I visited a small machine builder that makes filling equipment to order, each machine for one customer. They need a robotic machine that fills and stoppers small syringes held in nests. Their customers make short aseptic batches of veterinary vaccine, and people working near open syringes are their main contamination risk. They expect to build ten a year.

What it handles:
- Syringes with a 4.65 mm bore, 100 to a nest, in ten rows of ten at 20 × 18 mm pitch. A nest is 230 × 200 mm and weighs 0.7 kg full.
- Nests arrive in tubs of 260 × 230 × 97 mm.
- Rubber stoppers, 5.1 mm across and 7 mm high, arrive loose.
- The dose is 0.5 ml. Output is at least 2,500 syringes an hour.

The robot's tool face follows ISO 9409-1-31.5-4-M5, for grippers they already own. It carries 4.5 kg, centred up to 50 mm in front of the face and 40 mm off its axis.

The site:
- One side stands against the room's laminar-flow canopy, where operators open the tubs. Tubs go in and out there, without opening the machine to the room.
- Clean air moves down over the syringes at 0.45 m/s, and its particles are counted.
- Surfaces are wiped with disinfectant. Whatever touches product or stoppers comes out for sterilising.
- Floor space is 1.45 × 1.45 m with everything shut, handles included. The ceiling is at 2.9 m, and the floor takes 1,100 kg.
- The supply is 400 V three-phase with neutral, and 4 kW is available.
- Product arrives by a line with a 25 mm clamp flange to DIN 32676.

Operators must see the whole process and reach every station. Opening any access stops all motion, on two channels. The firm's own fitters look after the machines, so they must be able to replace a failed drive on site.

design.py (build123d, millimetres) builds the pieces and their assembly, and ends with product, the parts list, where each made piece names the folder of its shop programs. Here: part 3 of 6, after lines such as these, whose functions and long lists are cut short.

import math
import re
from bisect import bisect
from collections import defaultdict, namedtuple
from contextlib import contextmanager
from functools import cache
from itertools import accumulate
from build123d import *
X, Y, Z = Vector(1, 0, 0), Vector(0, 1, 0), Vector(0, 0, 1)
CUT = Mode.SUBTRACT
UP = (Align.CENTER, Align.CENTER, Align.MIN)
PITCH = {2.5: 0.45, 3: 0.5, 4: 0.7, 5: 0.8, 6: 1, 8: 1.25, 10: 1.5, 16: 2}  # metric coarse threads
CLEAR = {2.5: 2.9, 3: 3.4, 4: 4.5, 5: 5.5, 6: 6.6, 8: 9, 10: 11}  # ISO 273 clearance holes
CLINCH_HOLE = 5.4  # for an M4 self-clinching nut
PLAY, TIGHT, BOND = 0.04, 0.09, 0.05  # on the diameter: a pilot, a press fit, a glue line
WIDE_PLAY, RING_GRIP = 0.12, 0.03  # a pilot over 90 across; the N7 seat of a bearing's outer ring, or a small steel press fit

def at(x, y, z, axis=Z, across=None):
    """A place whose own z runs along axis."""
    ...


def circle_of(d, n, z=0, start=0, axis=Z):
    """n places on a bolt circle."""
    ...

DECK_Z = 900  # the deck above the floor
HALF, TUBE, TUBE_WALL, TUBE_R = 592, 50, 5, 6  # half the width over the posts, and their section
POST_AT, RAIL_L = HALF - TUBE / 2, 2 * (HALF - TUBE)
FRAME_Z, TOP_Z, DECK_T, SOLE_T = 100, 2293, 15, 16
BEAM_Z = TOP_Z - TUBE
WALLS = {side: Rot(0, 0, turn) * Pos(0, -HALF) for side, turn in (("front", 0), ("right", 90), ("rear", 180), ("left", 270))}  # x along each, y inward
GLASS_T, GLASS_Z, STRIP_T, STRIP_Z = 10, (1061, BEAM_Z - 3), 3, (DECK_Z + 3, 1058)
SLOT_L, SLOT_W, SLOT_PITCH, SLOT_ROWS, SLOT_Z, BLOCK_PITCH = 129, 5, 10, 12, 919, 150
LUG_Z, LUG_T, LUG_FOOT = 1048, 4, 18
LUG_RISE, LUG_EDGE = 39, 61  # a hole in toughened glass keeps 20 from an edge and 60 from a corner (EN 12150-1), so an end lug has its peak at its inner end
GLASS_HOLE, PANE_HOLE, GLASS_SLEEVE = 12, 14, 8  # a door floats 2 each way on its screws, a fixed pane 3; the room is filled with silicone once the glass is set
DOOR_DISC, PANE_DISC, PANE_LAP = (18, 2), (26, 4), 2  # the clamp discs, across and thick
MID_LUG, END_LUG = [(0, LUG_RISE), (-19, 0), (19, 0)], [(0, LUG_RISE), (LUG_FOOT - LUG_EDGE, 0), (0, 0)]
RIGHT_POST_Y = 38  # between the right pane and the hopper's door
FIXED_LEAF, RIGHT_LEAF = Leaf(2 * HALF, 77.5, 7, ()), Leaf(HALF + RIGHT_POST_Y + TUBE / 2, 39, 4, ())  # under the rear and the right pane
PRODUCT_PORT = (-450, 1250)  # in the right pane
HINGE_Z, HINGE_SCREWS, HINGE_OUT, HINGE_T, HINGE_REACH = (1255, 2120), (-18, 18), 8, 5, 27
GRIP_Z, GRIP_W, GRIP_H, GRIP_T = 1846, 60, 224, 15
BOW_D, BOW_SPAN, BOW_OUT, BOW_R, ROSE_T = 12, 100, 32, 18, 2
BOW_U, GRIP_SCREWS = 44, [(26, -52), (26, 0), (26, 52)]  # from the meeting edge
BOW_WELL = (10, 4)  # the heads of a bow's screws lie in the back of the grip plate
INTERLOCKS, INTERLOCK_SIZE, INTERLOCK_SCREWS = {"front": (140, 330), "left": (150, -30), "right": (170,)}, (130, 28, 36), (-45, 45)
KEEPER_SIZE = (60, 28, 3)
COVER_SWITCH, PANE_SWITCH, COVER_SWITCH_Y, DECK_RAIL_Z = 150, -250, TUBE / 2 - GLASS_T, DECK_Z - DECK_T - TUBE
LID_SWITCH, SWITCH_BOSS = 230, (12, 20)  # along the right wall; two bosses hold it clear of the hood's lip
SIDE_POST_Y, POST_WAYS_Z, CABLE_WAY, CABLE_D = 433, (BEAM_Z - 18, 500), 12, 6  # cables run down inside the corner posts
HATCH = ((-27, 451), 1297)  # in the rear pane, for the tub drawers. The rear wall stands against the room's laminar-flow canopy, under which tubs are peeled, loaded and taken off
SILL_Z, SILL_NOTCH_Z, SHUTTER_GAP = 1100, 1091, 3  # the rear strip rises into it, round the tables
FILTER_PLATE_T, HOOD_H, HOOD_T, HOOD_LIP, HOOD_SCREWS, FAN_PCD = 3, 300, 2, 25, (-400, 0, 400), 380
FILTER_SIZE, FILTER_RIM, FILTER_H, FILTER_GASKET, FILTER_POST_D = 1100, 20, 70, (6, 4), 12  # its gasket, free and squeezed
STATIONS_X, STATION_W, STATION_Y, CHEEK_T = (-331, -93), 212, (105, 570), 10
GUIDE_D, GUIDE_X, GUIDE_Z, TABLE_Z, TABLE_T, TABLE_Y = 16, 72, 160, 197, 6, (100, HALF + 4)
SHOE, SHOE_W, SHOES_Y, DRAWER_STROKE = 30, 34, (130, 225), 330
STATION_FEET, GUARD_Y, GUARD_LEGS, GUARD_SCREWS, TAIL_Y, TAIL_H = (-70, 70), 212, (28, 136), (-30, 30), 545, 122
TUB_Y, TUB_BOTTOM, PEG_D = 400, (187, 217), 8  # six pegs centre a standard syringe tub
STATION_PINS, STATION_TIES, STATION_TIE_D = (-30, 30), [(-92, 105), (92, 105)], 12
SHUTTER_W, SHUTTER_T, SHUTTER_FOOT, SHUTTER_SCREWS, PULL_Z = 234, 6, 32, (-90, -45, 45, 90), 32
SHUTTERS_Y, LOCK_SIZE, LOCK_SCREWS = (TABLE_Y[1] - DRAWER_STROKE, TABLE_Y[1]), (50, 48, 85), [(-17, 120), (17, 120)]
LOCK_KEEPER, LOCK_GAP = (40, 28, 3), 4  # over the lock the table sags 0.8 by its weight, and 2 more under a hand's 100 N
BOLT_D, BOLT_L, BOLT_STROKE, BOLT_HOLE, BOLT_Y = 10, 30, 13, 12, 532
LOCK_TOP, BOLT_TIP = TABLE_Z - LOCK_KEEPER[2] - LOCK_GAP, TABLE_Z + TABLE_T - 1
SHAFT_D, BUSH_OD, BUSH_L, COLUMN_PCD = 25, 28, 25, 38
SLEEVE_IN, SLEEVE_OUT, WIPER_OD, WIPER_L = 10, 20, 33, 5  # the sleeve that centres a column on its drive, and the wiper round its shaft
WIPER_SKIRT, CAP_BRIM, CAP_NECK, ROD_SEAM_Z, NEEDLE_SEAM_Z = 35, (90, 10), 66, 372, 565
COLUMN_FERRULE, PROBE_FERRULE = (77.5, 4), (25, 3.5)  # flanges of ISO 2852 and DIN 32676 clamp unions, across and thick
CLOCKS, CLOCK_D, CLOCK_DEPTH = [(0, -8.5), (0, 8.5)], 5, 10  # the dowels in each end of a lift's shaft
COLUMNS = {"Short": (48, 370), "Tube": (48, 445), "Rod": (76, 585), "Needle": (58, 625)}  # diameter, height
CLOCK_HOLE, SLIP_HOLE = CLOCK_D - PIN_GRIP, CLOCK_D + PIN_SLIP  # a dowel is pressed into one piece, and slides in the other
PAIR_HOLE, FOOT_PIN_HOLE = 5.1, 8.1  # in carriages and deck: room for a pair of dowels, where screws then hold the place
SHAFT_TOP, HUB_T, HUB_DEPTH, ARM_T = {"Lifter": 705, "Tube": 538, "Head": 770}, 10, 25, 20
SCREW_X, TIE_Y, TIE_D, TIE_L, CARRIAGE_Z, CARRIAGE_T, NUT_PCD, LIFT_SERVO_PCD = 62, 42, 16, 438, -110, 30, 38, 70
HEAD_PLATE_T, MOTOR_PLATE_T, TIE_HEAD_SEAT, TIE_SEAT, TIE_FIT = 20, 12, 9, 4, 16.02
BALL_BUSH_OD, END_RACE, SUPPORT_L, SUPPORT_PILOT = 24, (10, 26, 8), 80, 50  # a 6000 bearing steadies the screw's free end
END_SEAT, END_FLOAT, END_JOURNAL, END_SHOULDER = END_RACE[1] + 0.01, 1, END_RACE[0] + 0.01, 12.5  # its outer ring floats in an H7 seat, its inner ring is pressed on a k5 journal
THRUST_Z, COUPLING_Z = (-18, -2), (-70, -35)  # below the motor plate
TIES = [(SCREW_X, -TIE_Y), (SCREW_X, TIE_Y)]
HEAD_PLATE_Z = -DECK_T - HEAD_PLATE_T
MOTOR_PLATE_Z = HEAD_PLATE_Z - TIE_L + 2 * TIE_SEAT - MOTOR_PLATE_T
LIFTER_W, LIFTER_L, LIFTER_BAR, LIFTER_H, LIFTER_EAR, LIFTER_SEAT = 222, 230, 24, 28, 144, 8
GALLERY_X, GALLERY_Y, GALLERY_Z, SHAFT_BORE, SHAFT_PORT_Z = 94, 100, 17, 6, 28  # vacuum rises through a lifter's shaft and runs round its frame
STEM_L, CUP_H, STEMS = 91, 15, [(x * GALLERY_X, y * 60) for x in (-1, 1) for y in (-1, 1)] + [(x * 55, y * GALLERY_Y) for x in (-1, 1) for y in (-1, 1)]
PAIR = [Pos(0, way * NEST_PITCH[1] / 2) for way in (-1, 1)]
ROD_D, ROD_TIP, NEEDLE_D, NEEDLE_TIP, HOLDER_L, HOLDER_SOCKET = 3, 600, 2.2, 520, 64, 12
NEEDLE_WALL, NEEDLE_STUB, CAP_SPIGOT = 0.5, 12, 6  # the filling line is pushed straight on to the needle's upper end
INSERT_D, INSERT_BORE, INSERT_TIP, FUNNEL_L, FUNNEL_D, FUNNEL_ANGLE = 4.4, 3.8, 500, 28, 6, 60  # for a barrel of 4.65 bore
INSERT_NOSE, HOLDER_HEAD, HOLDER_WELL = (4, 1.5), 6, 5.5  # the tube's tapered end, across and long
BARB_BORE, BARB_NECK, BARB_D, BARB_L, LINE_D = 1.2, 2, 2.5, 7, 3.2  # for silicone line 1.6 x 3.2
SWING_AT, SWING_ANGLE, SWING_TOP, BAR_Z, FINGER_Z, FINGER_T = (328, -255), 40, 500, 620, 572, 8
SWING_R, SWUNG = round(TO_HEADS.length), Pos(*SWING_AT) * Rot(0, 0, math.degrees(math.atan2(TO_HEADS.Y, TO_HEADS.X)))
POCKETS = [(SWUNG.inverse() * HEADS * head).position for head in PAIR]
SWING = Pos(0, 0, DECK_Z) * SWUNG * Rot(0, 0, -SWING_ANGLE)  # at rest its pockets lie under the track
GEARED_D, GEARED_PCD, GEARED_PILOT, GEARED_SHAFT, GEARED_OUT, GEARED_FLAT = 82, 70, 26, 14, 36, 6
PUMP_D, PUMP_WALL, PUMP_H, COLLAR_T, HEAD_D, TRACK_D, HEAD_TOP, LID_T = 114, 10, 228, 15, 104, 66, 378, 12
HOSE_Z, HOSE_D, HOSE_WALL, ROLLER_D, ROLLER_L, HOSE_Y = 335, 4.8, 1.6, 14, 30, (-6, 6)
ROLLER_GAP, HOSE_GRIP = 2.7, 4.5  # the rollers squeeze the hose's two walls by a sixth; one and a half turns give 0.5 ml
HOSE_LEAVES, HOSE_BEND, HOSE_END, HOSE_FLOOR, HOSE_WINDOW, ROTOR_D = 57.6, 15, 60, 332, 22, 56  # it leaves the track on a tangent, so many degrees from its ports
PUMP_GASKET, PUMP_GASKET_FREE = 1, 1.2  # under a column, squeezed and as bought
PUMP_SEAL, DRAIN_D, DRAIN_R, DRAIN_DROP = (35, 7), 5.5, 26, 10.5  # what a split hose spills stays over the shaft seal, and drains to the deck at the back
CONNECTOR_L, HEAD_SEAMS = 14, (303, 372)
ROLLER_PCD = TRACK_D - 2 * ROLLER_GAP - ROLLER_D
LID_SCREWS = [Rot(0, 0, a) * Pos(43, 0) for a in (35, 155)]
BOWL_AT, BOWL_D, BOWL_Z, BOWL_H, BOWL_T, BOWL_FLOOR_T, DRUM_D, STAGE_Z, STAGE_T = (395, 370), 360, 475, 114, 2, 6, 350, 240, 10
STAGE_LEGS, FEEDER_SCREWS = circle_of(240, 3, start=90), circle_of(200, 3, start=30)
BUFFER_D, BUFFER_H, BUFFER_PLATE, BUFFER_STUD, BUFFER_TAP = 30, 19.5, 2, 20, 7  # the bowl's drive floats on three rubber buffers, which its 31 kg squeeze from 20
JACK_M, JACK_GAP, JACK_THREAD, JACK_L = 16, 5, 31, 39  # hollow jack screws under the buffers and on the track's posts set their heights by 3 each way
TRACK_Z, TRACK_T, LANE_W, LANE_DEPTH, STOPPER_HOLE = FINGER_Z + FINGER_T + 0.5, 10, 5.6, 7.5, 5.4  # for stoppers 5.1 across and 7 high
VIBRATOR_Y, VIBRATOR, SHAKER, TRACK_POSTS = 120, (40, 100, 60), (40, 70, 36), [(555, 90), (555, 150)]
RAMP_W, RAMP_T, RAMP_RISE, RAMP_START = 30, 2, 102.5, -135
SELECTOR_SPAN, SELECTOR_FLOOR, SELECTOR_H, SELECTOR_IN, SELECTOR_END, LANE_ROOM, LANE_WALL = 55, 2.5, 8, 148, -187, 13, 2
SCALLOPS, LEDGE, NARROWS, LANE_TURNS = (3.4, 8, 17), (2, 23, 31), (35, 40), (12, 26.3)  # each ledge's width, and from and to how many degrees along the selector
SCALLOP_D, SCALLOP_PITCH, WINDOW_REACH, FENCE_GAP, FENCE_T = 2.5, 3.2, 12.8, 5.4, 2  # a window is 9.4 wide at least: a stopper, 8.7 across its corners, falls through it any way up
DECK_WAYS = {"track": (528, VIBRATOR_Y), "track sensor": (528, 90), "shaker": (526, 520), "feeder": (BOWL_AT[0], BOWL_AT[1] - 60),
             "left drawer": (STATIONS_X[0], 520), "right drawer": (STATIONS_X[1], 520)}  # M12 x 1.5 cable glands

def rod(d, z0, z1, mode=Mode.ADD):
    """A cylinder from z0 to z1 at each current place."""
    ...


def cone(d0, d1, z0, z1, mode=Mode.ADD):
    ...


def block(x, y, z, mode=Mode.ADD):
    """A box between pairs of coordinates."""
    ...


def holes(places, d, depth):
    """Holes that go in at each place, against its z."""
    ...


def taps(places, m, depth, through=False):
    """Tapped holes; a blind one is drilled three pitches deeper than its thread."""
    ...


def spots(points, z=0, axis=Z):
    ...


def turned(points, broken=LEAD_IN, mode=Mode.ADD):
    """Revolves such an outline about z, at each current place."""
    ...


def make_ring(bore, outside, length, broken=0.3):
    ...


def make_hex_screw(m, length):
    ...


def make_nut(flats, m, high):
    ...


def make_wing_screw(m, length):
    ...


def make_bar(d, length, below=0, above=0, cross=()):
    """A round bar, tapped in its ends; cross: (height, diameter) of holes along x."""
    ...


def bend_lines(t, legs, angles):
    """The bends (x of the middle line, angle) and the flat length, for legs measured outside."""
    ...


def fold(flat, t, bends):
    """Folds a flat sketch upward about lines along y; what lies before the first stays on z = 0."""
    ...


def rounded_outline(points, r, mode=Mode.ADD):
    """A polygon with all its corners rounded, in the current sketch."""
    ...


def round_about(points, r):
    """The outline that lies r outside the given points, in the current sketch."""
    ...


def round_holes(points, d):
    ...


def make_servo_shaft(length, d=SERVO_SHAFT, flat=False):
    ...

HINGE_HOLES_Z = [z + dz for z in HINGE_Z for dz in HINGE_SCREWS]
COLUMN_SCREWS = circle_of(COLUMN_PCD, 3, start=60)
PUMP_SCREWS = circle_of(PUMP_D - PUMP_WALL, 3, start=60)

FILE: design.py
FILTER_POSTS = [wall * Pos(s, HALF - (FILTER_SIZE + FILTER_POST_D) / 2 - 1) for wall in WALLS.values() for s in (-450, 0, 450)]


HOOD_BENDS, HOOD_FLAT = bend_lines(HOOD_T, (HOOD_H, HOOD_LIP), [90])
HOOD_SCREW_IN = 16


def hood_side_flat():
    wide, lip, root = HALF - HOOD_T, HALF - HOOD_LIP - 2, HOOD_BENDS[0][0] - 5
    with BuildSketch() as flat:
        Polygon((0, -wide), (root, -wide), (root, -lip), (HOOD_FLAT, -lip), (HOOD_FLAT, lip), (root, lip), (root, wide), (0, wide), align=None)
    return flat.sketch


def make_hood_side():
    flat = hood_side_flat()
    with BuildPart() as side:
        fold(flat, HOOD_T, HOOD_BENDS)
        holes([at(HOOD_H, y, HOOD_SCREW_IN, X) for y in HOOD_SCREWS], CLINCH_HOLE, HOOD_T)
    return side.part


LID_HOLES = [wall * Pos(s, HOOD_SCREW_IN) for wall in WALLS.values() for s in HOOD_SCREWS]
LID_SWITCH_AT = WALLS["right"] * at(LID_SWITCH, HOOD_T + SWITCH_BOSS[1], TOP_Z + FILTER_PLATE_T + HOOD_H - COVER_SWITCH_Y, -Y, -X)  # it faces up


def make_hood_lid():
    with BuildPart() as lid:
        with BuildSketch():
            RectangleRounded(2 * HALF, 2 * HALF, 3)
            round_holes(LID_HOLES, CLEAR[4])
            round_holes(circle_of(FAN_PCD, 4, start=45), CLEAR[6])
            for y in range(-140, 141, 14):  # the fan's inlet
                with Locations((0, y)):
                    SlotOverall(2 * round(math.sqrt(155**2 - y**2)), 8, mode=CUT)
        extrude(amount=HOOD_T)
    return lid.part


def make_fan():
    with BuildPart() as fan:
        turned([(0, -150), (360, -150), (360, -12), (410, -12), (410, 0), (310, 0), (280, -40), (280, -130), (120, -130), (120, -50), (0, -50)])
        with PolarLocations(160, 7):
            block((-30, 30), (-45, 45), (-128, -48), CUT)
        holes(circle_of(FAN_PCD, 4, start=45), 6, 12)
    return fan.part


def make_duct_panel():
    with BuildPart() as panel:
        block((0, POST_AT - SIDE_POST_Y - TUBE), (0, BEAM_Z - DECK_Z), (0, 2))
    return panel.part


def pane_holes(side):
    return [(s, z) for s in (-POST_AT, POST_AT if side == "rear" else RIGHT_POST_Y) for z in HINGE_HOLES_Z]


def make_pane(side):
    """The right and rear walls"""
    wide = (FIXED_LEAF if side == "rear" else RIGHT_LEAF).width
    with BuildPart() as pane:
        with BuildSketch():
            with Locations((wide / 2 - HALF, (GLASS_Z[0] + TOP_Z) / 2)):
                Rectangle(wide + 2 * PANE_LAP, TOP_Z - GLASS_Z[0])
            round_holes(pane_holes(side), PANE_HOLE)
            if side == "rear":
                with Locations((sum(HATCH[0]) / 2, GLASS_Z[0])):
                    RectangleRounded(HATCH[0][1] - HATCH[0][0], 2 * (HATCH[1] - GLASS_Z[0]), GLASS_T, mode=CUT)
            else:
                round_holes([PRODUCT_PORT], 24)
        extrude(amount=GLASS_T)
    return pane.part


PORT_BARBS, PORT_IN = [(-4.5, 0), (4.5, 0)], -17


def make_product_port():
    """The line from the product's tank is clamped to its flange, DIN 32676."""
    wide, thick = PROBE_FERRULE
    with BuildPart() as port:
        turned([(0, PORT_IN), (22, PORT_IN), (22, 0), (34, 0), (34, 4), (16, 4), (16, 22 - thick), (wide, 22 - thick), (wide, 22), (12, 22), (12, PORT_IN + 3), (0, PORT_IN + 3)], 0)
        with Locations(*PORT_BARBS):
            turned([(BARB_BORE, PORT_IN), *barb_end(PORT_IN, -1)], 0)
            rod(BARB_BORE, PORT_IN, PORT_IN + 3, CUT)
    return port.part


# ---------------------------------------------------------------- doors; x runs from a leaf's hinged edge, y up from the floor


def lug_holes(leaf):
    """For each lug its hole in the glass, then its two in the strip."""
    lugs = [(LUG_EDGE, 1, END_LUG), (leaf.width - LUG_EDGE, -1, END_LUG), *[(u, 1, MID_LUG) for u in leaf.mid_lugs]]
    return [[(u + way * du, LUG_Z + dv) for du, dv in pattern] for u, way, pattern in lugs]


def bow_holes(leaf):
    return [(leaf.width - BOW_U, GRIP_Z + dv) for dv in (-BOW_SPAN / 2, BOW_SPAN / 2)]


def grip_holes(leaf):
    return [(leaf.width - du, GRIP_Z + dv) for du, dv in GRIP_SCREWS]


def hinge_holes():
    return [(HINGE_REACH, z) for z in HINGE_HOLES_Z]


def make_glass(leaf):
    with BuildPart() as glass:
        with BuildSketch():
            with Locations((leaf.width / 2, sum(GLASS_Z) / 2)):
                Rectangle(leaf.width, GLASS_Z[1] - GLASS_Z[0])
            round_holes([lug[0] for lug in lug_holes(leaf)] + grip_holes(leaf) + hinge_holes(), GLASS_HOLE)
        extrude(amount=GLASS_T)
    return glass.part


def make_strip(leaf, hung=True, sill=False):
    with BuildPart() as strip:
        with BuildSketch():
            with Locations((leaf.width / 2, sum(STRIP_Z) / 2)):
                RectangleRounded(leaf.width, STRIP_Z[1] - STRIP_Z[0], 2)
            with Locations((leaf.first_block + SLOT_L / 2, SLOT_Z)):
                with GridLocations(BLOCK_PITCH, SLOT_PITCH, leaf.blocks, SLOT_ROWS, align=Align.MIN):
                    SlotOverall(SLOT_L, SLOT_W, mode=CUT)
            if hung:
                round_holes([hole for lug in lug_holes(leaf) for hole in lug[1:]], CLEAR[5])
            if sill:
                with Locations((HALF + sum(HATCH[0]) / 2, STRIP_Z[1])):
                    Rectangle(HATCH[0][1] - HATCH[0][0] - 2, SILL_Z - STRIP_Z[1], align=(Align.CENTER, Align.MIN))
                with Locations(*[(HALF - x, SILL_Z) for x in STATIONS_X]):
                    RectangleRounded(STATION_W + 4, 2 * (SILL_Z - SILL_NOTCH_Z), 2, mode=CUT)
        extrude(amount=STRIP_T)
    return strip.part


def make_glass_bush(disc):
    """Bridges a hole in the glass; its nylon face and sleeve keep the screw off it."""
    wide, thick = disc
    with BuildPart() as bush:
        turned([(5.3, 0.5 - GLASS_T), (GLASS_SLEEVE, 0.5 - GLASS_T), (GLASS_SLEEVE, 0), (wide, 0), (wide, thick), (5.3, thick)], 0.4)
    return bush.part


def make_lug(pattern):
    with BuildPart() as lug:
        with BuildSketch():
            round_about(pattern, 10)
            round_holes(pattern, CLEAR[5])
        extrude(amount=LUG_T)
    return lug.part


def make_grip_plate():
    """Its x runs from the meeting edge, its z outward."""
    with BuildPart() as plate:
        with BuildSketch():
            with Locations((GRIP_W / 2, 0)):
                RectangleRounded(GRIP_W, GRIP_H, 4)
        extrude(amount=GRIP_T)
        holes([Pos(BOW_U, y * BOW_SPAN / 2, GRIP_T) for y in (-1, 1)], CLEAR[5], GRIP_T)
        holes([at(BOW_U, y * BOW_SPAN / 2, 0, -Z) for y in (-1, 1)], *BOW_WELL)
        taps(spots(GRIP_SCREWS, 0, -Z), 4, 10)
    return plate.part


def make_bow(d=BOW_D, span=BOW_SPAN, out=BOW_OUT, r=BOW_R, m=5):
    with BuildPart() as bow:
        with BuildLine():
            FilletPolyline((0, -span / 2, 0), (0, -span / 2, out), (0, span / 2, out), (0, span / 2, 0), radius=r)
        with BuildSketch():
            with Locations((0, -span / 2)):
                Circle(d / 2)
        sweep()
        if m:
            taps([at(0, y * span / 2, 0, -Z) for y in (-1, 1)], m, 9)
    return bow.part


def make_hinge_post_leaf():
    """The pin stands on z; the door lies toward +x, the post toward -x, the outside toward -y."""
    with BuildPart() as leaf:
        block((-42, -8), (HINGE_OUT - HINGE_T, HINGE_OUT), (-30, 30))
        for z in ((-30, -15), (15, 30)):
            rod(14, *z)
            block((-9, 0), (HINGE_OUT - HINGE_T, HINGE_OUT), z)
            block((-7, HINGE_OUT - HINGE_T), (-20, 0), z)  # stops the door's leaf square to the wall
        rod(8, -30, 30)
        holes([at(-HINGE_REACH, HINGE_OUT - HINGE_T, z, -Y) for z in HINGE_SCREWS], CLEAR[5], HINGE_T)
    return leaf.part


def make_hinge_door_leaf():
    with BuildPart() as leaf:
        block((8, 50), (HINGE_OUT - HINGE_T, HINGE_OUT), (-30, 30))
        block((0, 9), (HINGE_OUT - HINGE_T, 7), (-14.9, 14.9))
        rod(14, -14.9, 14.9)
        rod(8.1, -15, 15, CUT)
        holes([at(HINGE_REACH + 2, HINGE_OUT - HINGE_T, z, -Y) for z in HINGE_SCREWS], CLEAR[5], HINGE_T)
    return leaf.part


def make_hinge_back():
    with BuildPart() as back:
        with BuildSketch():
            RectangleRounded(42, 60, 3)
        extrude(amount=HINGE_T)
        taps([Pos(0, y, HINGE_T) for y in HINGE_SCREWS], 5, HINGE_T, through=True)
    return back.part


def make_interlock():
    """Hangs under a beam, on z = 0; the closed door's keeper lies against its -y face."""
    (long, wide, high), face = INTERLOCK_SIZE, GLASS_T + KEEPER_SIZE[2] - TUBE / 2
    with BuildPart() as switch:
        block((-long / 2, long / 2), (face, face + wide), (-high, 0))
        with Locations(at(-long / 2, 0, -high / 2, -X), at(long / 2, 0, -high / 2, X)):
            turned([(0, 0), (18, 0), (18, 14), (11, 24), (0, 24)])
        block((-20, 20), (-10, 8), (-high - 14, -high))
        holes([Pos(x, 0) for x in INTERLOCK_SCREWS], CLEAR[5], high)
    return switch.part


def make_slab(size):
    with BuildPart() as slab:
        Box(*size, align=UP)
    return slab.part


# ---------------------------------------------------------------- tub stations and nest lifters


def make_station_cheek():
    half = STATION_W / 2 - 4
    with BuildPart() as cheek:
        with BuildSketch():
            right = [(half, 0), (half, 118), (half - 14, 118), (half - 14, 184)]
            rounded_outline(right + [(-x, y) for x, y in right[::-1]], 4.5)
            with Locations((0, 68)):
                RectangleRounded(96, 66, 6, mode=CUT)
            round_holes([(-GUIDE_X, GUIDE_Z), (GUIDE_X, GUIDE_Z), *STATION_TIES], CLEAR[6])
        extrude(amount=CHEEK_T)
        taps([at(x, 0, CHEEK_T / 2, -Y) for x in STATION_FEET], 5, 12)
        holes([at(x, 0, CHEEK_T / 2, -Y) for x in STATION_PINS], CLOCK_HOLE, 10)
        taps(spots(LOCK_SCREWS, CHEEK_T), 4, CHEEK_T, through=True)
    return cheek.part


def make_shoe():
    """Holds a ball bush, which runs on a guide rod along its z."""
    high = TABLE_Z - GUIDE_Z
    with BuildPart() as shoe:
        block((-SHOE_W / 2, SHOE_W / 2), (-SHOE_W / 2, high), (0, SHOE))
        rod(BALL_BUSH_OD, 0, SHOE, CUT)
        taps([at(0, high, SHOE / 2, Y)], 6, 17)
    return shoe.part


def make_drawer_lock():
    """Stands against the rear cheek, on y = 0. At each end of the stroke its bolt rises across the drawer's way, through a keeper into the table."""
    wide, deep, high = LOCK_SIZE
    with BuildPart() as lock:
        block((-wide / 2, wide / 2), (-deep, 0), (LOCK_TOP - high, LOCK_TOP))
        holes([at(x, 0, z, Y) for x, z in LOCK_SCREWS], CLEAR[4], deep)
        holes([Pos(0, BOLT_Y - STATION_Y[1], LOCK_TOP)], BOLT_D + 0.1, LOCK_TOP - BOLT_TIP + BOLT_L + BOLT_STROKE)
    return lock.part


def make_lock_bolt():
    with BuildPart() as bolt:
        turned([(0, -BOLT_L), (BOLT_D, -BOLT_L), (BOLT_D, -1.5), (BOLT_D - 3, 0), (0, 0)], 0)
    return bolt.part


def make_lock_keeper():
    """Tells the lock which end the drawer is at; the bolt bears on the table."""
    with BuildPart() as keeper:
        Box(*LOCK_KEEPER, align=UP)
        rod(BOLT_HOLE + 1, 0, LOCK_KEEPER[2], CUT)
    return keeper.part


TABLE_SCREWS = [(x, y) for x in (-GUIDE_X, GUIDE_X) for y in SHOES_Y]
GUARD_FOOT_Y = GUARD_Y - GUARD_LEGS[0] + 9
BOLT_HOLES = [(0, BOLT_Y - back) for back in (0, DRAWER_STROKE)]
SHUTTER_HOLE = 9  # from the edge of its foot
SHUTTER_TAPS = [(x, y - SHUTTER_FOOT + SHUTTER_HOLE) for y in SHUTTERS_Y for x in SHUTTER_SCREWS]
PEGS = [(way * (TUB_BOTTOM[0] + PEG_D) / 2, TUB_Y + y) for way in (-1, 1) for y in (-60, 60)] + [(0, TUB_Y + way * (TUB_BOTTOM[1] + PEG_D) / 2) for way in (-1, 1)]


def make_table():
    with BuildPart() as table:
        with BuildSketch():
            with Locations((0, sum(TABLE_Y) / 2)):
                RectangleRounded(STATION_W, TABLE_Y[1] - TABLE_Y[0], 5)
            round_holes(TABLE_SCREWS, CLEAR[6])
            round_holes(BOLT_HOLES, BOLT_HOLE)
            for y, rows in ((150, 3), (420, 8)):  # the downflow passes through
                with Locations((0, y)):
                    with GridLocations(64, 20, 2, rows):
                        SlotOverall(52, 6, mode=CUT)
        extrude(amount=TABLE_T)
        taps(spots([(x, GUARD_FOOT_Y) for x in GUARD_SCREWS] + SHUTTER_TAPS, TABLE_T), 5, TABLE_T, through=True)
        holes(spots(PEGS, TABLE_T), PEG_D - 0.02, TABLE_T)
    return table.part


GUARD_BENDS, GUARD_FLAT = bend_lines(2, GUARD_LEGS, [90])


def guard_flat():
    with BuildSketch() as flat:
        with Locations((GUARD_FLAT / 2, 0)):
            RectangleRounded(GUARD_FLAT, STATION_W, 7)
        round_holes([(9, y) for y in GUARD_SCREWS], CLEAR[5])
        with Locations((GUARD_FLAT - 62, 0)):
            with GridLocations(14, 98, 7, 2):
                SlotOverall(70, 4, rotation=90, mode=CUT)
    return flat.sketch


def make_guard():
    flat = guard_flat()
    with BuildPart() as guard:
        fold(flat, 2, GUARD_BENDS)
    return guard.part


SHUTTER_H = HATCH[1] - SHUTTER_GAP - DECK_Z - TABLE_Z - TABLE_T
SHUTTER_BENDS, SHUTTER_FLAT = bend_lines(SHUTTER_T, (SHUTTER_FOOT, SHUTTER_H), [90])


def shutter_flat(handle):
    with BuildSketch() as flat:
        with Locations((SHUTTER_FLAT / 2, 0)):
            RectangleRounded(SHUTTER_FLAT, SHUTTER_W, 8)
        round_holes([(SHUTTER_HOLE, y) for y in SHUTTER_SCREWS], CLEAR[5])
        if handle:
            round_holes([(SHUTTER_FLAT - SHUTTER_H + PULL_Z, y * BOW_SPAN / 2) for y in (-1, 1)], CLEAR[5])
    return flat.sketch


def make_shutter(handle=False):
    """The outer one has the handle, low down near the guide rods.."""
    flat = shutter_flat(handle)
    with BuildPart() as shutter:
        fold(flat, SHUTTER_T, SHUTTER_BENDS)
    return shutter.part


def make_drawer_front():
    with BuildPart() as front:
        with BuildSketch():
            with Locations((0, TAIL_H / 2)):
                RectangleRounded(STATION_W - 12, TAIL_H, 4)
            with Locations((0, TAIL_H - 38), (0, TAIL_H - 82)):
                RectangleRounded(130, 24, 6, mode=CUT)
        extrude(amount=CHEEK_T)
    return front.part


EAR_END = LIFTER_EAR + 22
# Place, thread, depth of the hole and of the thread. The galleries' mouths are plugged
GALLERIES = [(at(x * LIFTER_W / 2, y * GALLERY_Y, GALLERY_Z, X * x), 10, LIFTER_W / 2 + 2, 12.5) for x in (-1, 1) for y in (-1, 1)]
GALLERIES += [(at(x * GALLERY_X, y * LIFTER_L / 2, GALLERY_Z, Y * y), 10, LIFTER_L / 2 + 2, 18) for x in (-1, 1) for y in (-1, 1)] + [(at(EAR_END, 0, GALLERY_Z, X), 10, EAR_END - GALLERY_X, 12.5)]
STEM_TAPS = [(place, 5, GALLERY_Z, 12) for place in spots(STEMS, 0, -Z)]


def make_lifter_frame():
    """Sits on its shaft by the ear."""
    with BuildPart() as frame:
        with BuildSketch() as plan:
            RectangleRounded(LIFTER_W, LIFTER_L, 2)
            with Locations((EAR_END - 35, 0)):
                RectangleRounded(70, 40, 6)
            fillet([v for v in plan.vertices() if abs(v.X - LIFTER_W / 2) < 0.1 and abs(v.Y) < 21], 9)
            RectangleRounded(LIFTER_W - 2 * LIFTER_BAR, LIFTER_L - 2 * LIFTER_BAR, 7, mode=CUT)
        extrude(amount=LIFTER_H)
        holes([at(LIFTER_EAR, 0, 0, -Z)], SHAFT_D + PLAY, LIFTER_SEAT)
        holes([at(LIFTER_EAR, 0, 0, -Z)], CLEAR[8], LIFTER_H)
        holes([at(LIFTER_EAR + x, y, 0, -Z) for x, y in CLOCKS], SLIP_HOLE, LIFTER_H - 4)
        for place, m, depth, thread in GALLERIES + STEM_TAPS:
            holes([place], m - PITCH[m], depth)
            holes([place], m, thread)
    return frame.part


def make_stem():
    """Its thread stands up from z = 0, and a cup sits on its lower end."""
    with BuildPart() as stem:
        turned([(2.5, -STEM_L - 4), (4, -STEM_L - 4), (4, -STEM_L), (6.5, -STEM_L), (6.5, 0), (5, 0), (5, 10), (2.5, 10)], 0)
        add(Pos(0, 0, -8) * make_nut(8, 6, 8))
    return stem.part


def make_suction_cup():
    with BuildPart() as cup:
        turned([(3.8, 0), (3.8, -6), (7, -8.5), (4, -11), (8.6, -CUP_H), (10, -CUP_H), (6, -11), (9.4, -8.5), (6.5, -6), (6.5, 0)], 0)
    return cup.part


def make_banjo_bolt(length=35):
    with BuildPart() as bolt:
        add(make_hex_screw(8, length))
        across = GALLERY_Z - LIFTER_H - 2
        rod(4, -length, across + 2, CUT)
        holes([at(4, 0, across, X)], 3, 8)
    return bolt.part


# ---------------------------------------------------------------- lifts


def make_column(d, height, capped=False, seam=None):
    """A wiper lies in its top, or in the lid that is clamped on its cap."""
    bore, foot, top = BUSH_OD - 1, SLEEVE_IN + BUSH_L, height - WIPER_L * (not capped)
    neck = [(d, height - WIPER_SKIRT), (d - 1, height - WIPER_SKIRT), (d - 1, height - 3)] if capped else [(d, height - 3)]
    mouth = [] if capped else [(WIPER_OD, height), (WIPER_OD, top)]
    with BuildPart() as column:
        turned([(BUSH_OD, 0), (d, 0), *neck, (d - 6, height), *mouth, (BUSH_OD, top), (BUSH_OD, top - BUSH_L), (bore, top - BUSH_L), (bore, foot), (BUSH_OD, foot)])
        taps([p * at(0, 0, 0, -Z) for p in COLUMN_SCREWS], 5, 15)
        if seam:
            seam_groove(d, seam)
    return column.part


def seam_groove(d, z):
    turned([(d - 1, z), (d + 2, z), (d + 2, z + 1), (d - 1, z + 1)], 0, CUT)


def make_pilot_sleeve():
    """Pressed into a column's foot; it passes the deck, and centres what hangs under it."""
    with BuildPart() as sleeve:
        turned([(SHAFT_D + 1, -SLEEVE_OUT), (BUSH_OD - 0.02, -SLEEVE_OUT), (BUSH_OD - 0.02, 0), (BUSH_OD + RING_GRIP, 2), (BUSH_OD + RING_GRIP, SLEEVE_IN), (SHAFT_D + 1, SLEEVE_IN)], 0.3)
    return sleeve.part


def make_wiper():
    with BuildPart() as wiper:
        turned([(SHAFT_D + 1.5, 0), (WIPER_OD + 0.2, 0), (WIPER_OD + 0.2, WIPER_L), (SHAFT_D + 3, WIPER_L), (SHAFT_D - 0.6, WIPER_L + 2), (SHAFT_D - 0.6, WIPER_L + 1), (SHAFT_D + 1.5, 3)], 0)
    return wiper.part


SHAFT_PORT = at(-SHAFT_D / 2, 0, SHAFT_PORT_Z, -X)


def make_lift_shaft(kind):
    length = SHAFT_TOP[kind] - CARRIAGE_Z - CARRIAGE_T
    with BuildPart() as shaft:
        add(make_bar(SHAFT_D, length, 8, 8))
        holes(spots(CLOCKS, 0, -Z) + spots(CLOCKS, length), CLOCK_HOLE, CLOCK_DEPTH)
        if kind == "Lifter":
            rod(SHAFT_BORE, 0, length, CUT)
            taps([SHAFT_PORT], 5, 6)
            holes([SHAFT_PORT], 5 - PITCH[5], SHAFT_D / 2)
    return shaft.part


def make_wiper_cap():
    """Pressed on the needle lift's column; its upper flange takes the clamp."""
    (wide, thick), (brim, deep), bore = COLUMN_FERRULE, CAP_BRIM, COLUMNS["Needle"][0] - 1 - TIGHT
    with BuildPart() as cap:
        turned([(bore, -WIPER_SKIRT), (brim, -WIPER_SKIRT), (brim, deep - WIPER_SKIRT), (CAP_NECK, deep - WIPER_SKIRT), (CAP_NECK, -thick), (wide, -thick), (wide, 0), (bore, 0)], 0)
    return cap.part


LID_BOSS = 10


def make_wiper_lid():
    wide, thick = COLUMN_FERRULE
    with BuildPart() as lid:
        turned([(SHAFT_D + 1, 0), (wide, 0), (wide, thick), (CAP_NECK, thick), (CAP_NECK, LID_BOSS), (WIPER_OD, LID_BOSS), (WIPER_OD, LID_BOSS - WIPER_L), (SHAFT_D + 1, LID_BOSS - WIPER_L)])
    return lid.part


def make_clamp_half(ferrule, screw=False):
    """Half of a union's clamp, toward +y; its hinge lies toward -x and its wing screw toward +x. The groove's taper is not drawn"""
    (wide, thick), r = ferrule, ferrule[0] / 2 + 4
    with BuildPart() as half:
        rod(2 * r, -thick - 3, thick + 3)
        block((-r - 7, r + 12), (0, 6), (-thick - 1, thick + 1))
        rod(wide - 6, -thick - 3, thick + 3, CUT)
        rod(wide, -thick, thick, CUT)
        block((-2 * r, 2 * r), (-2 * r, 0), (-20, 20), CUT)
        if screw:
            add(at(r + 6, 6, 0, Y, Z) * make_wing_screw(5, 4))
    return half.part


def make_head_plate():
    """Its bore fits the column's sleeve; the seats of both tie rods and of the screw's bearing are bored with it."""
    with BuildPart() as plate:
        with BuildSketch():
            round_about([(0, -16), *TIES, (0, 16)], 20)
            Circle(BUSH_OD / 2, mode=CUT)
            round_holes(COLUMN_SCREWS, CLEAR[5])
        extrude(amount=HEAD_PLATE_T)
        holes(spots(TIES, HEAD_PLATE_T), 14, TIE_HEAD_SEAT)
        holes(spots(TIES, HEAD_PLATE_T), CLEAR[8], HEAD_PLATE_T)
        holes(spots(TIES, 0, -Z), TIE_FIT, TIE_SEAT)
        holes([at(SCREW_X, 0, 0, -Z)], END_SEAT, END_RACE[2] + END_FLOAT)
        holes([at(SCREW_X, 0, 0, -Z)], END_RACE[1] - 6, END_RACE[2] + 3)
    return plate.part


LIFT_SERVO_TAPS, NUT_SCREWS = circle_of(LIFT_SERVO_PCD, 4, start=45), circle_of(NUT_PCD, 4, start=45)


def make_motor_plate():
    with BuildPart() as plate:
        with BuildSketch():
            RectangleRounded(66, 2 * TIE_Y + 28, 6)
            Circle(SUPPORT_PILOT / 2, mode=CUT)
            round_holes([(0, -TIE_Y), (0, TIE_Y)], CLEAR[8])
            round_holes(LIFT_SERVO_TAPS, CLEAR[5])
        extrude(amount=MOTOR_PLATE_T)
        holes(spots([(0, -TIE_Y), (0, TIE_Y)], MOTOR_PLATE_T), TIE_FIT, TIE_SEAT)
    return plate.part


def make_carriage():
    with BuildPart() as carriage:
        with BuildSketch():
            round_about([(0, -4), TIES[0], (SCREW_X + 14, 0), TIES[1], (0, 4)], 18)
            round_holes([(SCREW_X, 0)], 28.4)
            round_holes(TIES, BALL_BUSH_OD)
            round_holes(CLOCKS, PAIR_HOLE)
            Circle(CLEAR[8] / 2, mode=CUT)
        extrude(amount=CARRIAGE_T)
        taps(under(Pos(SCREW_X, 0), NUT_SCREWS, 0), 5, 13)
    return carriage.part


def make_ball_screw():
    """16 x 10. Its lower end has the thrust bearings' seat, the nut's thread and the coupling's pin; its upper end a journal."""
    top = HEAD_PLATE_Z - MOTOR_PLATE_Z
    with BuildPart() as screw:
        turned([(0, COUPLING_Z[1] - 12), (10, COUPLING_Z[1] - 12), (10, COUPLING_Z[1] + 3), (12, COUPLING_Z[1] + 3), (12, THRUST_Z[1]), (16, THRUST_Z[1]), (16, top - 1),
                (END_SHOULDER, top - 1), (END_SHOULDER, top), (END_JOURNAL, top), (END_JOURNAL, top + END_RACE[2] + 1), (0, top + END_RACE[2] + 1)])
    return screw.part


def make_screw_support():
    """Holds a pair of angular contact bearings, and carries the servo; the coupling is reached through its windows."""
    with BuildPart() as support:
        with BuildSketch() as plan:
            Rectangle(60, 60)
            chamfer(plan.vertices(), 1.5)
        extrude(amount=-SUPPORT_L)
        rod(SUPPORT_PILOT - PLAY, 0, 4)
        rod(20.6, -SUPPORT_L, 4, CUT)
        rod(40, -SUPPORT_L, THRUST_Z[0], CUT)
        rod(SUPPORT_PILOT, -SUPPORT_L, 3 - SUPPORT_L, CUT)
        block((-30, 30), (-13, 13), COUPLING_Z, CUT)
        holes(LIFT_SERVO_TAPS, CLEAR[5], SUPPORT_L)
    return support.part


def make_coupling():
    low, high = COUPLING_Z
    with BuildPart() as coupling:
        turned([(14, low), (30, low), (30, low + 12), (26, low + 12), (26, high - 12), (30, high - 12), (30, high), (10, high), (10, high - 13.5), (14, high - 13.5)])
    return coupling.part


def make_ball_nut():
    with BuildPart() as nut:
        turned([(16.1, -10), (48, -10), (48, 0), (28, 0), (28, 47), (16.1, 47)])
        holes(NUT_SCREWS, CLEAR[5], 10)
    return nut.part


def make_arm_hub():
    with BuildPart() as hub:
        turned([(SHAFT_D + PLAY, -HUB_DEPTH), (54, -HUB_DEPTH), (54, HUB_T), (0, HUB_T), (0, 0), (SHAFT_D + PLAY, 0)], 0.8)
        rod(CLEAR[8], 0, HUB_T, CUT)
        holes(spots(CLOCKS, HUB_T), CLEAR[CLOCK_D], HUB_T)
    return hub.part


HEAD_SET_SCREWS = [head * at(14 * way, 0, ARM_T / 2, X * way) for head, way in zip(PAIR, (-1, 1))]


def make_head_arm(lift, heads):
    """Reaches from a lift's shaft to a pair of heads, which stand one nest pitch apart."""
    tip = Pos(*lift.at).inverse() * heads
    with BuildPart() as arm:
        with BuildSketch():
            SlotCenterPoint(tip.position / 2, tip.position, 26)
            Circle(27)
            with Locations(tip):
                RectangleRounded(28, 40, 4)
            Circle(CLEAR[8] / 2, mode=CUT)
            round_holes([tip * head for head in PAIR], 10)
            round_holes([Rot(0, 0, lift.turn) * Pos(*clock) for clock in CLOCKS], SLIP_HOLE)
        extrude(amount=ARM_T)
        taps([tip * screw for screw in HEAD_SET_SCREWS], 4, 10, through=True)
    return arm.part


def make_tube_holder():
    """Its funnel squeezes a stopper down to the bore of the insertion tube."""
    throat = 3 - (FUNNEL_D - INSERT_BORE) / 2 / math.tan(math.radians(FUNNEL_ANGLE / 2))
    with BuildPart() as holder:
        turned([(0, -FUNNEL_L), (10 - PLAY, -FUNNEL_L), (10 - PLAY, 0), (14, 0), (14, 3), (0, 3)])
        rod(INSERT_BORE, -FUNNEL_L, 3, CUT)
        cone(INSERT_BORE, FUNNEL_D, throat, 3, CUT)
        holes([at(0, 0, -FUNNEL_L, -Z)], INSERT_D + BOND, HOLDER_SOCKET)
    return holder.part


def make_holder(d):
    with BuildPart() as holder:
        turned([(0, -HOLDER_L), (7, -HOLDER_L), (10 - PLAY, 3 - HOLDER_L), (10 - PLAY, 0), (14, 0), (14, HOLDER_HEAD), (0, HOLDER_HEAD)])
        holes([Pos(0, 0, HOLDER_HEAD)], HOLDER_WELL, HOLDER_L + HOLDER_HEAD - HOLDER_SOCKET)
        holes([at(0, 0, -HOLDER_L, -Z)], d + BOND, HOLDER_SOCKET + 1)
    return holder.part


NEEDLE_CAP = (8, 1.5)


def make_needle_cap():
    """Closes the top of a needle's holder. The needle passes through it in one piece, so that no seam lies in the product's way."""
    (wide, thick), spigot = NEEDLE_CAP, HOLDER_WELL - BOND
    with BuildPart() as cap:
        turned([(0, -CAP_SPIGOT), (spigot, -CAP_SPIGOT), (spigot, 0), (wide, 0), (wide, thick), (0, thick)], 0.3)
        rod(NEEDLE_D + BOND, -CAP_SPIGOT, thick, CUT)
    return cap.part


HOLDER_FOOT, FUNNEL_FOOT = SHAFT_TOP["Head"] + HUB_T + ARM_T - HOLDER_L, SHAFT_TOP["Tube"] + HUB_T + ARM_T - FUNNEL_L
NEEDLE_L, INSERT_L = HOLDER_FOOT + HOLDER_L + HOLDER_HEAD + NEEDLE_CAP[1] + NEEDLE_STUB - NEEDLE_TIP, FUNNEL_FOOT + HOLDER_SOCKET - INSERT_TIP


def make_insertion_tube():
    """Its tapered end finds the barrel, which floats in its nest."""
    with BuildPart() as tube:
        turned([(INSERT_BORE, 0), (INSERT_NOSE[0], 0), (INSERT_D, INSERT_NOSE[1]), (INSERT_D, INSERT_L), (INSERT_BORE, INSERT_L)], 0)
    return tube.part

# ---------------------------------------------------------------- stopper transfer and pumps

GEARED_SCREWS, ADAPTER_T, KEY_WAY_Z = circle_of(GEARED_PCD, 4, start=45), 20, 9


def make_geared_case():
    with BuildPart() as case:
        turned([(0, -150), (50, -150), (50, -125), (56, -125), (56, -8), (GEARED_D, -8), (GEARED_D, 0), (GEARED_PILOT - PLAY, 0), (GEARED_PILOT - PLAY, 2), (GEARED_SHAFT + 0.1, 2), (GEARED_SHAFT + 0.1, -20), (0, -20)])
        holes(GEARED_SCREWS, CLEAR[5], 8)
    return case.part


def make_geared_shaft():
    with BuildPart() as shaft:
        add(make_servo_shaft(GEARED_OUT, GEARED_SHAFT))
        block((GEARED_FLAT, GEARED_SHAFT), (-GEARED_SHAFT, GEARED_SHAFT), (3, GEARED_OUT), CUT)
    return shaft.part


def make_swing_adapter():
    with BuildPart() as adapter:
        seat = ADAPTER_T + DECK_T - SLEEVE_OUT - 1  # of the column's sleeve
        turned([(GEARED_PILOT, 0), (GEARED_D + 4, 0), (GEARED_D + 4, ADAPTER_T), (BUSH_OD, ADAPTER_T), (BUSH_OD, seat), (GEARED_PILOT, seat)])
        below = [p * at(0, 0, 0, -Z) for p in COLUMN_SCREWS]
        holes(below, 9.5, 6)
        holes(below, CLEAR[5], ADAPTER_T)
        taps([p * Pos(0, 0, ADAPTER_T) for p in GEARED_SCREWS], 5, ADAPTER_T, through=True)
        holes([at(GEARED_D / 2 + 2, 0, KEY_WAY_Z, X)], 6, GEARED_D / 2)  # reaches the swing shaft's set screw
    return adapter.part


GEARED_GAP = 4  # from a geared servo's face to what sits on its shaft
GEARED_GRIP, SWING_FOOT = GEARED_OUT - GEARED_GAP, -DECK_T - ADAPTER_T + GEARED_GAP
SWING_SET_SCREW = at(SHAFT_D / 2, 0, KEY_WAY_Z - DECK_T - ADAPTER_T, X)
YOKE_PIN_Z, CROSS_PIN_L, BAR_TAIL = 15, 30, 30  # a cross pin fixes the yoke
KNOB_SHANK, KNOB_THREAD = 26, 8  # a knurled shoulder screw passes the bar at each end, so that finger and bar come off by hand to be sterilised


def make_knob_screw():
    with BuildPart() as screw:
        turned([(0, -KNOB_SHANK - KNOB_THREAD), (4, -KNOB_SHANK - KNOB_THREAD), (4, -KNOB_SHANK), (CLOCK_D - 0.01, -KNOB_SHANK), (CLOCK_D - 0.01, 0), (16, 0), (16, 12), (0, 12)], 0.4)
    return screw.part


def knob_seat(place):
    holes([place], SLIP_HOLE, KNOB_SHANK + 1)
    taps([place * Pos(0, 0, -KNOB_SHANK - 1)], 4, KNOB_THREAD + 1)


def make_swing_shaft():
    with BuildPart() as shaft:
        turned([(0, SWING_FOOT), (SHAFT_D, SWING_FOOT), (SHAFT_D, SWING_TOP), (16 - PLAY, SWING_TOP), (16 - PLAY, SWING_TOP + 30), (0, SWING_TOP + 30)])
        holes([at(0, 0, SWING_FOOT, -Z)], GEARED_SHAFT + 0.02, GEARED_GRIP + 2)
        taps([SWING_SET_SCREW], 4, 8, through=True)
        holes([Rot(0, 0, SWING.orientation.Z) * at(8, 0, SWING_TOP + YOKE_PIN_Z, X)], CLOCK_D, 16)  # H7: the pin taps in and out
    return shaft.part


YOKE_HUB, YOKE_NECK, YOKE_D, YOKE_H = 36, 18, 44, BAR_Z - SWING_TOP + 16


def make_yoke():
    """Stands on the swing shaft; the bar runs through its head, along x."""
    with BuildPart() as yoke:
        turned([(0, 0), (YOKE_HUB, 0), (YOKE_HUB, 38), (YOKE_NECK, 52), (YOKE_NECK, 70), (YOKE_D, YOKE_H - 24), (YOKE_D, YOKE_H), (0, YOKE_H)])
        holes([at(0, 0, 0, -Z)], 16, 31)
        holes([at(YOKE_D / 2, 0, BAR_Z - SWING_TOP, X)], 14.05, YOKE_D)
        holes([at(YOKE_HUB / 2, 0, YOKE_PIN_Z, X)], CLOCK_HOLE, YOKE_HUB)
        knob_seat(Pos(0, 0, YOKE_H))
    return yoke.part


FINGER_W, FINGER_ROOT, POCKET_LIP = 22, SWING_R - 46, 4.8
FINGER_PIN = Pos(FINGER_ROOT + 10, 0, BAR_Z + 16)


def make_swing_bar():
    return make_bar(14, BAR_TAIL + FINGER_ROOT + 20, cross=[(BAR_TAIL + x, SLIP_HOLE) for x in (0, FINGER_PIN.position.X)])


def make_finger():
    """Two stoppers drop from the track into its pockets, and rest on a lip until the rods push them through. Its tail shuts the track while it is away."""
    top, tail = FINGER_Z + FINGER_T, SWING_ANGLE + 2
    with BuildPart() as finger:
        with BuildSketch(Plane.XY.offset(FINGER_Z)) as plan:
            SlotArc(Edge.make_circle(SWING_R, start_angle=-tail, end_angle=0), 30)
            Polygon((FINGER_ROOT, -FINGER_W / 2), (SWING_R, -FINGER_W / 2), (SWING_R, FINGER_W / 2), (FINGER_ROOT, FINGER_W / 2), align=None)
            fillet([v for v in plan.vertices() if FINGER_ROOT + 1 < v.X < SWING_R - 1 and abs(abs(v.Y) - FINGER_W / 2) < 0.01], 9)
        extrude(amount=FINGER_T)
        block((FINGER_ROOT, FINGER_ROOT + 20), (-FINGER_W / 2, FINGER_W / 2), (top, BAR_Z + 16))
        holes([Pos(p.X, p.Y, top) for p in POCKETS], STOPPER_HOLE, FINGER_T - 1)
        holes([Pos(p.X, p.Y, top) for p in POCKETS], POCKET_LIP, FINGER_T)
        holes([at(FINGER_ROOT, 0, BAR_Z, -X)], 14.05, 20)
        knob_seat(FINGER_PIN)
    return finger.part


def make_pump_column():
    bore = PUMP_D - 2 * PUMP_WALL
    with BuildPart() as column:
        turned([(bore, PUMP_GASKET), (PUMP_D, PUMP_GASKET), (PUMP_D, PUMP_H), (bore + 1, PUMP_H), (bore + 1, PUMP_H - 8), (bore, PUMP_H - 8)])
        taps([p * at(0, 0, PUMP_GASKET, -Z) for p in PUMP_SCREWS], 5, 12)
    return column.part


def make_pump_gasket():
    with BuildPart() as gasket:
        add(make_ring(PUMP_D - 2 * PUMP_WALL, PUMP_D, PUMP_GASKET_FREE, 0))
        holes(each(Pos(), PUMP_SCREWS, PUMP_GASKET_FREE), CLEAR[5], PUMP_GASKET_FREE)
    return gasket.part


COLLAR_KNOB, ROTOR_STEM = at(58, 0, PUMP_H + COLLAR_T + 10, X), 24
ROTOR_SET_SCREW = at(ROTOR_STEM / 2, 0, COLLAR_KNOB.position.Z, X)  # its key goes in through the knob's hole


PUMP_FLOOR = PUMP_H + COLLAR_T
DRAINS = [(Pos(-DRAIN_R, 0, PUMP_FLOOR), DRAIN_D + 1, DRAIN_DROP + DRAIN_D / 2), (at(-60, 0, PUMP_FLOOR - DRAIN_DROP, -X), DRAIN_D, 60 - DRAIN_R)]  # place, diameter, depth


def make_pump_seal():
    (outside, wide), lip = PUMP_SEAL, ROTOR_STEM - 0.6
    with BuildPart() as seal:
        turned([(ROTOR_STEM + 1, 0), (outside + 0.2, 0), (outside + 0.2, wide), (ROTOR_STEM + 1, wide), (lip, wide - 1), (lip, wide - 2), (ROTOR_STEM + 1, wide - 4)], 0)
    return seal.part


def make_pump_collar():
    spigot, floor, (seat, deep) = PUMP_D - 2 * PUMP_WALL + 1 - WIDE_PLAY, PUMP_FLOOR, PUMP_SEAL
    with BuildPart() as collar:
        turned([(GEARED_PILOT, PUMP_H - 6), (spigot, PUMP_H - 6), (spigot, PUMP_H), (120, PUMP_H), (120, PUMP_H + 8), (116, PUMP_H + 12), (116, floor + 17), (110, floor + 21), (HEAD_D + 0.1, floor + 21),
                (HEAD_D + 0.1, floor), (seat, floor), (seat, floor - deep), (GEARED_PILOT, floor - deep)])
        taps([p * at(0, 0, PUMP_H - 6, -Z) for p in GEARED_SCREWS], 5, 13)
        taps([COLLAR_KNOB], 5, 8, through=True)
        for mouth, d, depth in DRAINS:
            holes([mouth], d, depth)
    return collar.part


HOSE_ENDS = [at(HOSE_END, y, HOSE_Z, X) for y in HOSE_Y]
CLAMP_SCREW = at(HOSE_END, 0, HOSE_Z - 15, X)


def off_track(r, y):
    """Where a line that is tangent to radius r leaves it, and where it reaches y."""
    turn = math.radians(HOSE_LEAVES)
    return (r * math.cos(turn), r * math.sin(turn)), ((r - y * math.sin(turn)) / math.cos(turn), y)


def make_pump_head():
    """The hose is laid in from above; the track runs out to the window on two tangents."""
    floor, half = PUMP_FLOOR, HOSE_WINDOW / 2
    side = [*off_track(TRACK_D / 2, half), (HEAD_D, half)]
    with BuildPart() as head:
        turned([(TRACK_D, floor), (HEAD_D, floor), (HEAD_D, HEAD_TOP), (TRACK_D, HEAD_TOP)])
        for z in HEAD_SEAMS:
            seam_groove(HEAD_D, z)
        with BuildSketch(Plane.XY.offset(HOSE_FLOOR)) as way:
            Polygon(*[(x, -y) for x, y in side], *side[::-1], align=None)
            fillet([v for v in way.vertices() if abs(v.X - side[1][0]) < 0.01], 5)
        extrude(amount=HEAD_TOP - HOSE_FLOOR, mode=CUT)
        taps([p * Pos(0, 0, HEAD_TOP) for p in LID_SCREWS], 5, 10)
        taps([CLAMP_SCREW * Pos(0, 0, -8)], 4, 10)
    return head.part


def make_pump_lid():
    with BuildPart() as lid:
        turned([(0, -3), (TRACK_D - 0.1, -3), (TRACK_D - 0.1, 0), (HEAD_D + 5, 0), (HEAD_D + 5, LID_T - 3), (HEAD_D - 1, LID_T), (0, LID_T)])
        holes([p * Pos(0, 0, LID_T) for p in LID_SCREWS], CLEAR[5], LID_T)
    return lid.part


def make_pump_rotor():
    low, a, b, wide = PUMP_H - 6 + GEARED_GAP, HOSE_Z - ROLLER_L / 2 - 0.3, HOSE_Z + ROLLER_L / 2 + 0.3, ROTOR_D
    with BuildPart() as rotor:
        turned([(0, low), (ROTOR_STEM - 2, low), (ROTOR_STEM, low + 2), (ROTOR_STEM, a - 7), (wide, a - 7), (wide, a), (28, a), (28, b), (wide, b), (wide, b + 7), (0, b + 7)], 0)
        holes([at(0, 0, low, -Z)], GEARED_SHAFT + 0.02, GEARED_GRIP + 2)
        taps([ROTOR_SET_SCREW], 4, 8, through=True)
        holes(circle_of(ROLLER_PCD, 3, b + 7, 60), 5.98, 50)
    return rotor.part


def make_hose():
    """The silicone element: round the track, off it on two tangents, and through the clamp."""
    r = (TRACK_D - HOSE_D) / 2 - 0.01
    (x, y), (corner, port) = off_track(r, HOSE_Y[1])
    with BuildPart() as hose:
        with BuildLine():
            ThreePointArc((x, -y), (-r, 0), (x, y))
            for way in (-1, 1):
                FilletPolyline((x, way * y), (corner, way * port), (HOSE_END, way * port), radius=HOSE_BEND)
        with BuildSketch(Plane.YZ.offset(HOSE_END)):
            with Locations((port, 0)):
                Circle(HOSE_D / 2)
                Circle(HOSE_D / 2 - HOSE_WALL, mode=CUT)
        sweep()
    return hose.part


def barb_end(z, way):
    """The outline of a barb that stands on z, from its root to its bore."""
    return [(BARB_NECK, z), (BARB_NECK, z + way * (BARB_L - 3)), (BARB_D, z + way * (BARB_L - 3)), (1.7, z + way * BARB_L), (BARB_BORE, z + way * BARB_L)]


def make_hose_connector():
    """Joins the element to a line; its shoulder bears on the clamp, so that the rollers can't draw the element in."""
    with BuildPart() as connector:
        turned([*barb_end(0, -1)[::-1], (10, 0), (10, 3), (5, CONNECTOR_L), *barb_end(CONNECTOR_L, 1)], 0)
    return connector.part


def make_hose_clamp():
    """The hose's legs are pressed into its two slots from the sides; the slots leave the bore open."""
    with BuildPart() as clamp:
        with BuildSketch(Plane.XY.offset(HOSE_Z - 22)):
            with Locations((HOSE_END - 8, 0)):
                Rectangle(16, HOSE_WINDOW + 4)
            Circle(HEAD_D / 2, mode=CUT)
        extrude(amount=44)
        with BuildSketch(Plane.YZ.offset(HOSE_END)):
            for y in HOSE_Y:
                SlotCenterPoint((2 * y, HOSE_Z), (y, HOSE_Z), HOSE_GRIP)
        extrude(amount=-16, mode=CUT)
        holes([CLAMP_SCREW], CLEAR[4], 12)
    return clamp.part


# ---------------------------------------------------------------- stopper feed


def make_stage():
    with BuildPart() as stage:
        with BuildSketch():
            Circle(DRUM_D / 2 + 4)
            round_holes(STAGE_LEGS, CLEAR[8])
            round_holes([Vector(DECK_WAYS["feeder"]) - Vector(BOWL_AT)], CABLE_WAY)
        extrude(amount=STAGE_T)
        taps(each(Pos(), FEEDER_SCREWS, STAGE_T), JACK_M, STAGE_T, through=True)
    return stage.part


DRUM_T, DRUM_H = 1.5, BOWL_Z - STAGE_Z - STAGE_T - 4


def make_drum():
    return make_ring(DRUM_D - 2 * DRUM_T, DRUM_D, DRUM_H, 0)


FEEDER_FOOT = STAGE_T + JACK_GAP + BUFFER_H
FEEDER_H = BOWL_Z - STAGE_Z - FEEDER_FOOT


def make_jack_screw():
    """Bears with its end, on z = 0; an M8 screw through it holds that end down."""
    with BuildPart() as jack:
        turned([(8.5, 0), (JACK_M, 0), (JACK_M, JACK_THREAD), (8.5, JACK_THREAD)])
        add(Pos(0, 0, JACK_THREAD) * make_nut(13, 8.5, JACK_L - JACK_THREAD))
    return jack.part


def make_buffer_plate(stud):
    """The lower plate has a tapped bush in the rubber, the upper one a stud."""
    with BuildPart() as plate:
        if stud:
            rod(BUFFER_D - 0.6, BUFFER_H - BUFFER_PLATE, BUFFER_H)
            rod(8, BUFFER_H, BUFFER_H + BUFFER_STUD)
        else:
            turned([(8, 0), (BUFFER_D - 0.6, 0), (BUFFER_D - 0.6, BUFFER_PLATE), (12.5, BUFFER_PLATE), (12.5, BUFFER_TAP + 1), (0, BUFFER_TAP + 1), (0, BUFFER_TAP), (8, BUFFER_TAP)], 0)
    return plate.part


def make_buffer():
    with BuildPart() as rubber:
        rod(BUFFER_D, BUFFER_PLATE, BUFFER_H - BUFFER_PLATE)
        rod(12.5, 0, BUFFER_TAP + 1, CUT)
    return rubber.part


def make_feeder():
    """Counterweight, magnet, three leaf springs and the bowl's seat."""
    high = FEEDER_H
    with BuildPart() as feeder:
        turned([(0, 0), (220, 0), (220, 20), (290, 20), (290, 80), (110, 80), (110, high - 30), (260, high - 30), (260, high - 8), (120, high - 8), (120, high), (0, high)], 1)
        with PolarLocations(110, 3):
            with Locations(Pos(0, 0, high / 2 + 25) * Rot(15, 0, 0)):
                Box(36, 6, high - 90)
        holes([p * at(0, 0, 0, -Z) for p in FEEDER_SCREWS], 8, BUFFER_STUD + 2)
        holes([Pos(0, 0, high)], 10, 24)
    return feeder.part


def polar(r, degrees):
    return Vector(r, 0).rotate(Axis.Z, degrees)


def sector(inner, outer, start, end):
    """A part of a ring, as a face."""
    arcs = [Edge.make_circle(r, start_angle=start, end_angle=end) for r in (inner, outer)]
    face = Face(Wire([*arcs, *[Edge.make_line(polar(inner, a), polar(outer, a)) for a in (start, end)]]))
    return face if face.normal_at().Z > 0 else -face


def make_bowl():
    """Its rim is cut down for the selector, from +x on."""
    with BuildPart() as bowl:
        add(make_ring(BOWL_D - 2 * BOWL_T, BOWL_D, BOWL_H, 0))
        with BuildSketch(Plane.XY.offset(BOWL_H)):
            add(sector(SELECTOR_IN, BOWL_D, 0, SELECTOR_SPAN))
        extrude(amount=-SELECTOR_H, mode=CUT)
    return bowl.part


def make_bowl_floor():
    """The ramp rises out of its notch, flush with its top."""
    with BuildPart() as floor:
        with BuildSketch():
            Circle(BOWL_D / 2 - BOWL_T - 0.1)
            Circle(CLEAR[10] / 2, mode=CUT)
            add(sector(RAMP_R - RAMP_W / 2 - 0.1, BOWL_D, -0.1, 360 * RAMP_T / RAMP_RISE + 0.1), mode=CUT)
        extrude(amount=BOWL_FLOOR_T)
    return floor.part


RAMP_R = BOWL_D / 2 - BOWL_T - RAMP_W / 2 - 0.1


def make_ramp():
    """The stoppers climb it, one turn from the floor to the selector."""
    path = Edge.make_helix(RAMP_RISE, RAMP_RISE, RAMP_R)
    with BuildPart() as ramp:
        with BuildSketch(Plane(path @ 0, x_dir=X, z_dir=path % 0)):
            Rectangle(RAMP_W, RAMP_T)
        sweep(path=path, is_frenet=True)
    return ramp.part


LANES = [(SWING * Pos(pocket)).position for pocket in POCKETS]
TRACK_X, TRACK_END = round((LANES[0].X + LANES[1].X) / 2), BOWL_AT[1] + SELECTOR_END - 1
VIBRATOR_AT = Pos(TRACK_X, VIBRATOR_Y)
LANE_WALLS = [BOWL_D / 2 - BOWL_T - k * (LANE_ROOM + LANE_WALL) for k in range(2)]  # the radius of each lane's outer wall
FENCE_W = LANE_ROOM + LANE_WALL - FENCE_GAP


def selector_arc(r, start, end):
    return Edge.make_circle(r, start_angle=RAMP_START + start, end_angle=RAMP_START + end)


def selector_lane(wall, turn, x):
    """Wide along both ledges, then one stopper wide; a reverse arc turns it toward the track."""
    r = wall - LANE_W / 2
    centre = Vector(x - turn, -math.sqrt((r + turn) ** 2 - (x - turn) ** 2))
    leaves = math.degrees(math.atan2(centre.Y, centre.X))
    with BuildSketch() as lane:
        SlotArc(selector_arc(r, 0, leaves - RAMP_START), LANE_W)
        with Locations(centre):
            add(sector(turn - LANE_W / 2, turn + LANE_W / 2, 0, leaves + 180))
        with Locations((x, centre.Y)):
            Rectangle(LANE_W, 6, align=(Align.CENTER, Align.MAX))
        add(sector(wall - LANE_ROOM, wall, RAMP_START - 1, RAMP_START + NARROWS[0]))
        Polygon(polar(wall - LANE_ROOM, RAMP_START + NARROWS[0]), polar(r, RAMP_START + NARROWS[0]), polar(r, RAMP_START + NARROWS[1]), polar(wall - LANE_W, RAMP_START + NARROWS[1]), align=None)
    return lane.sketch
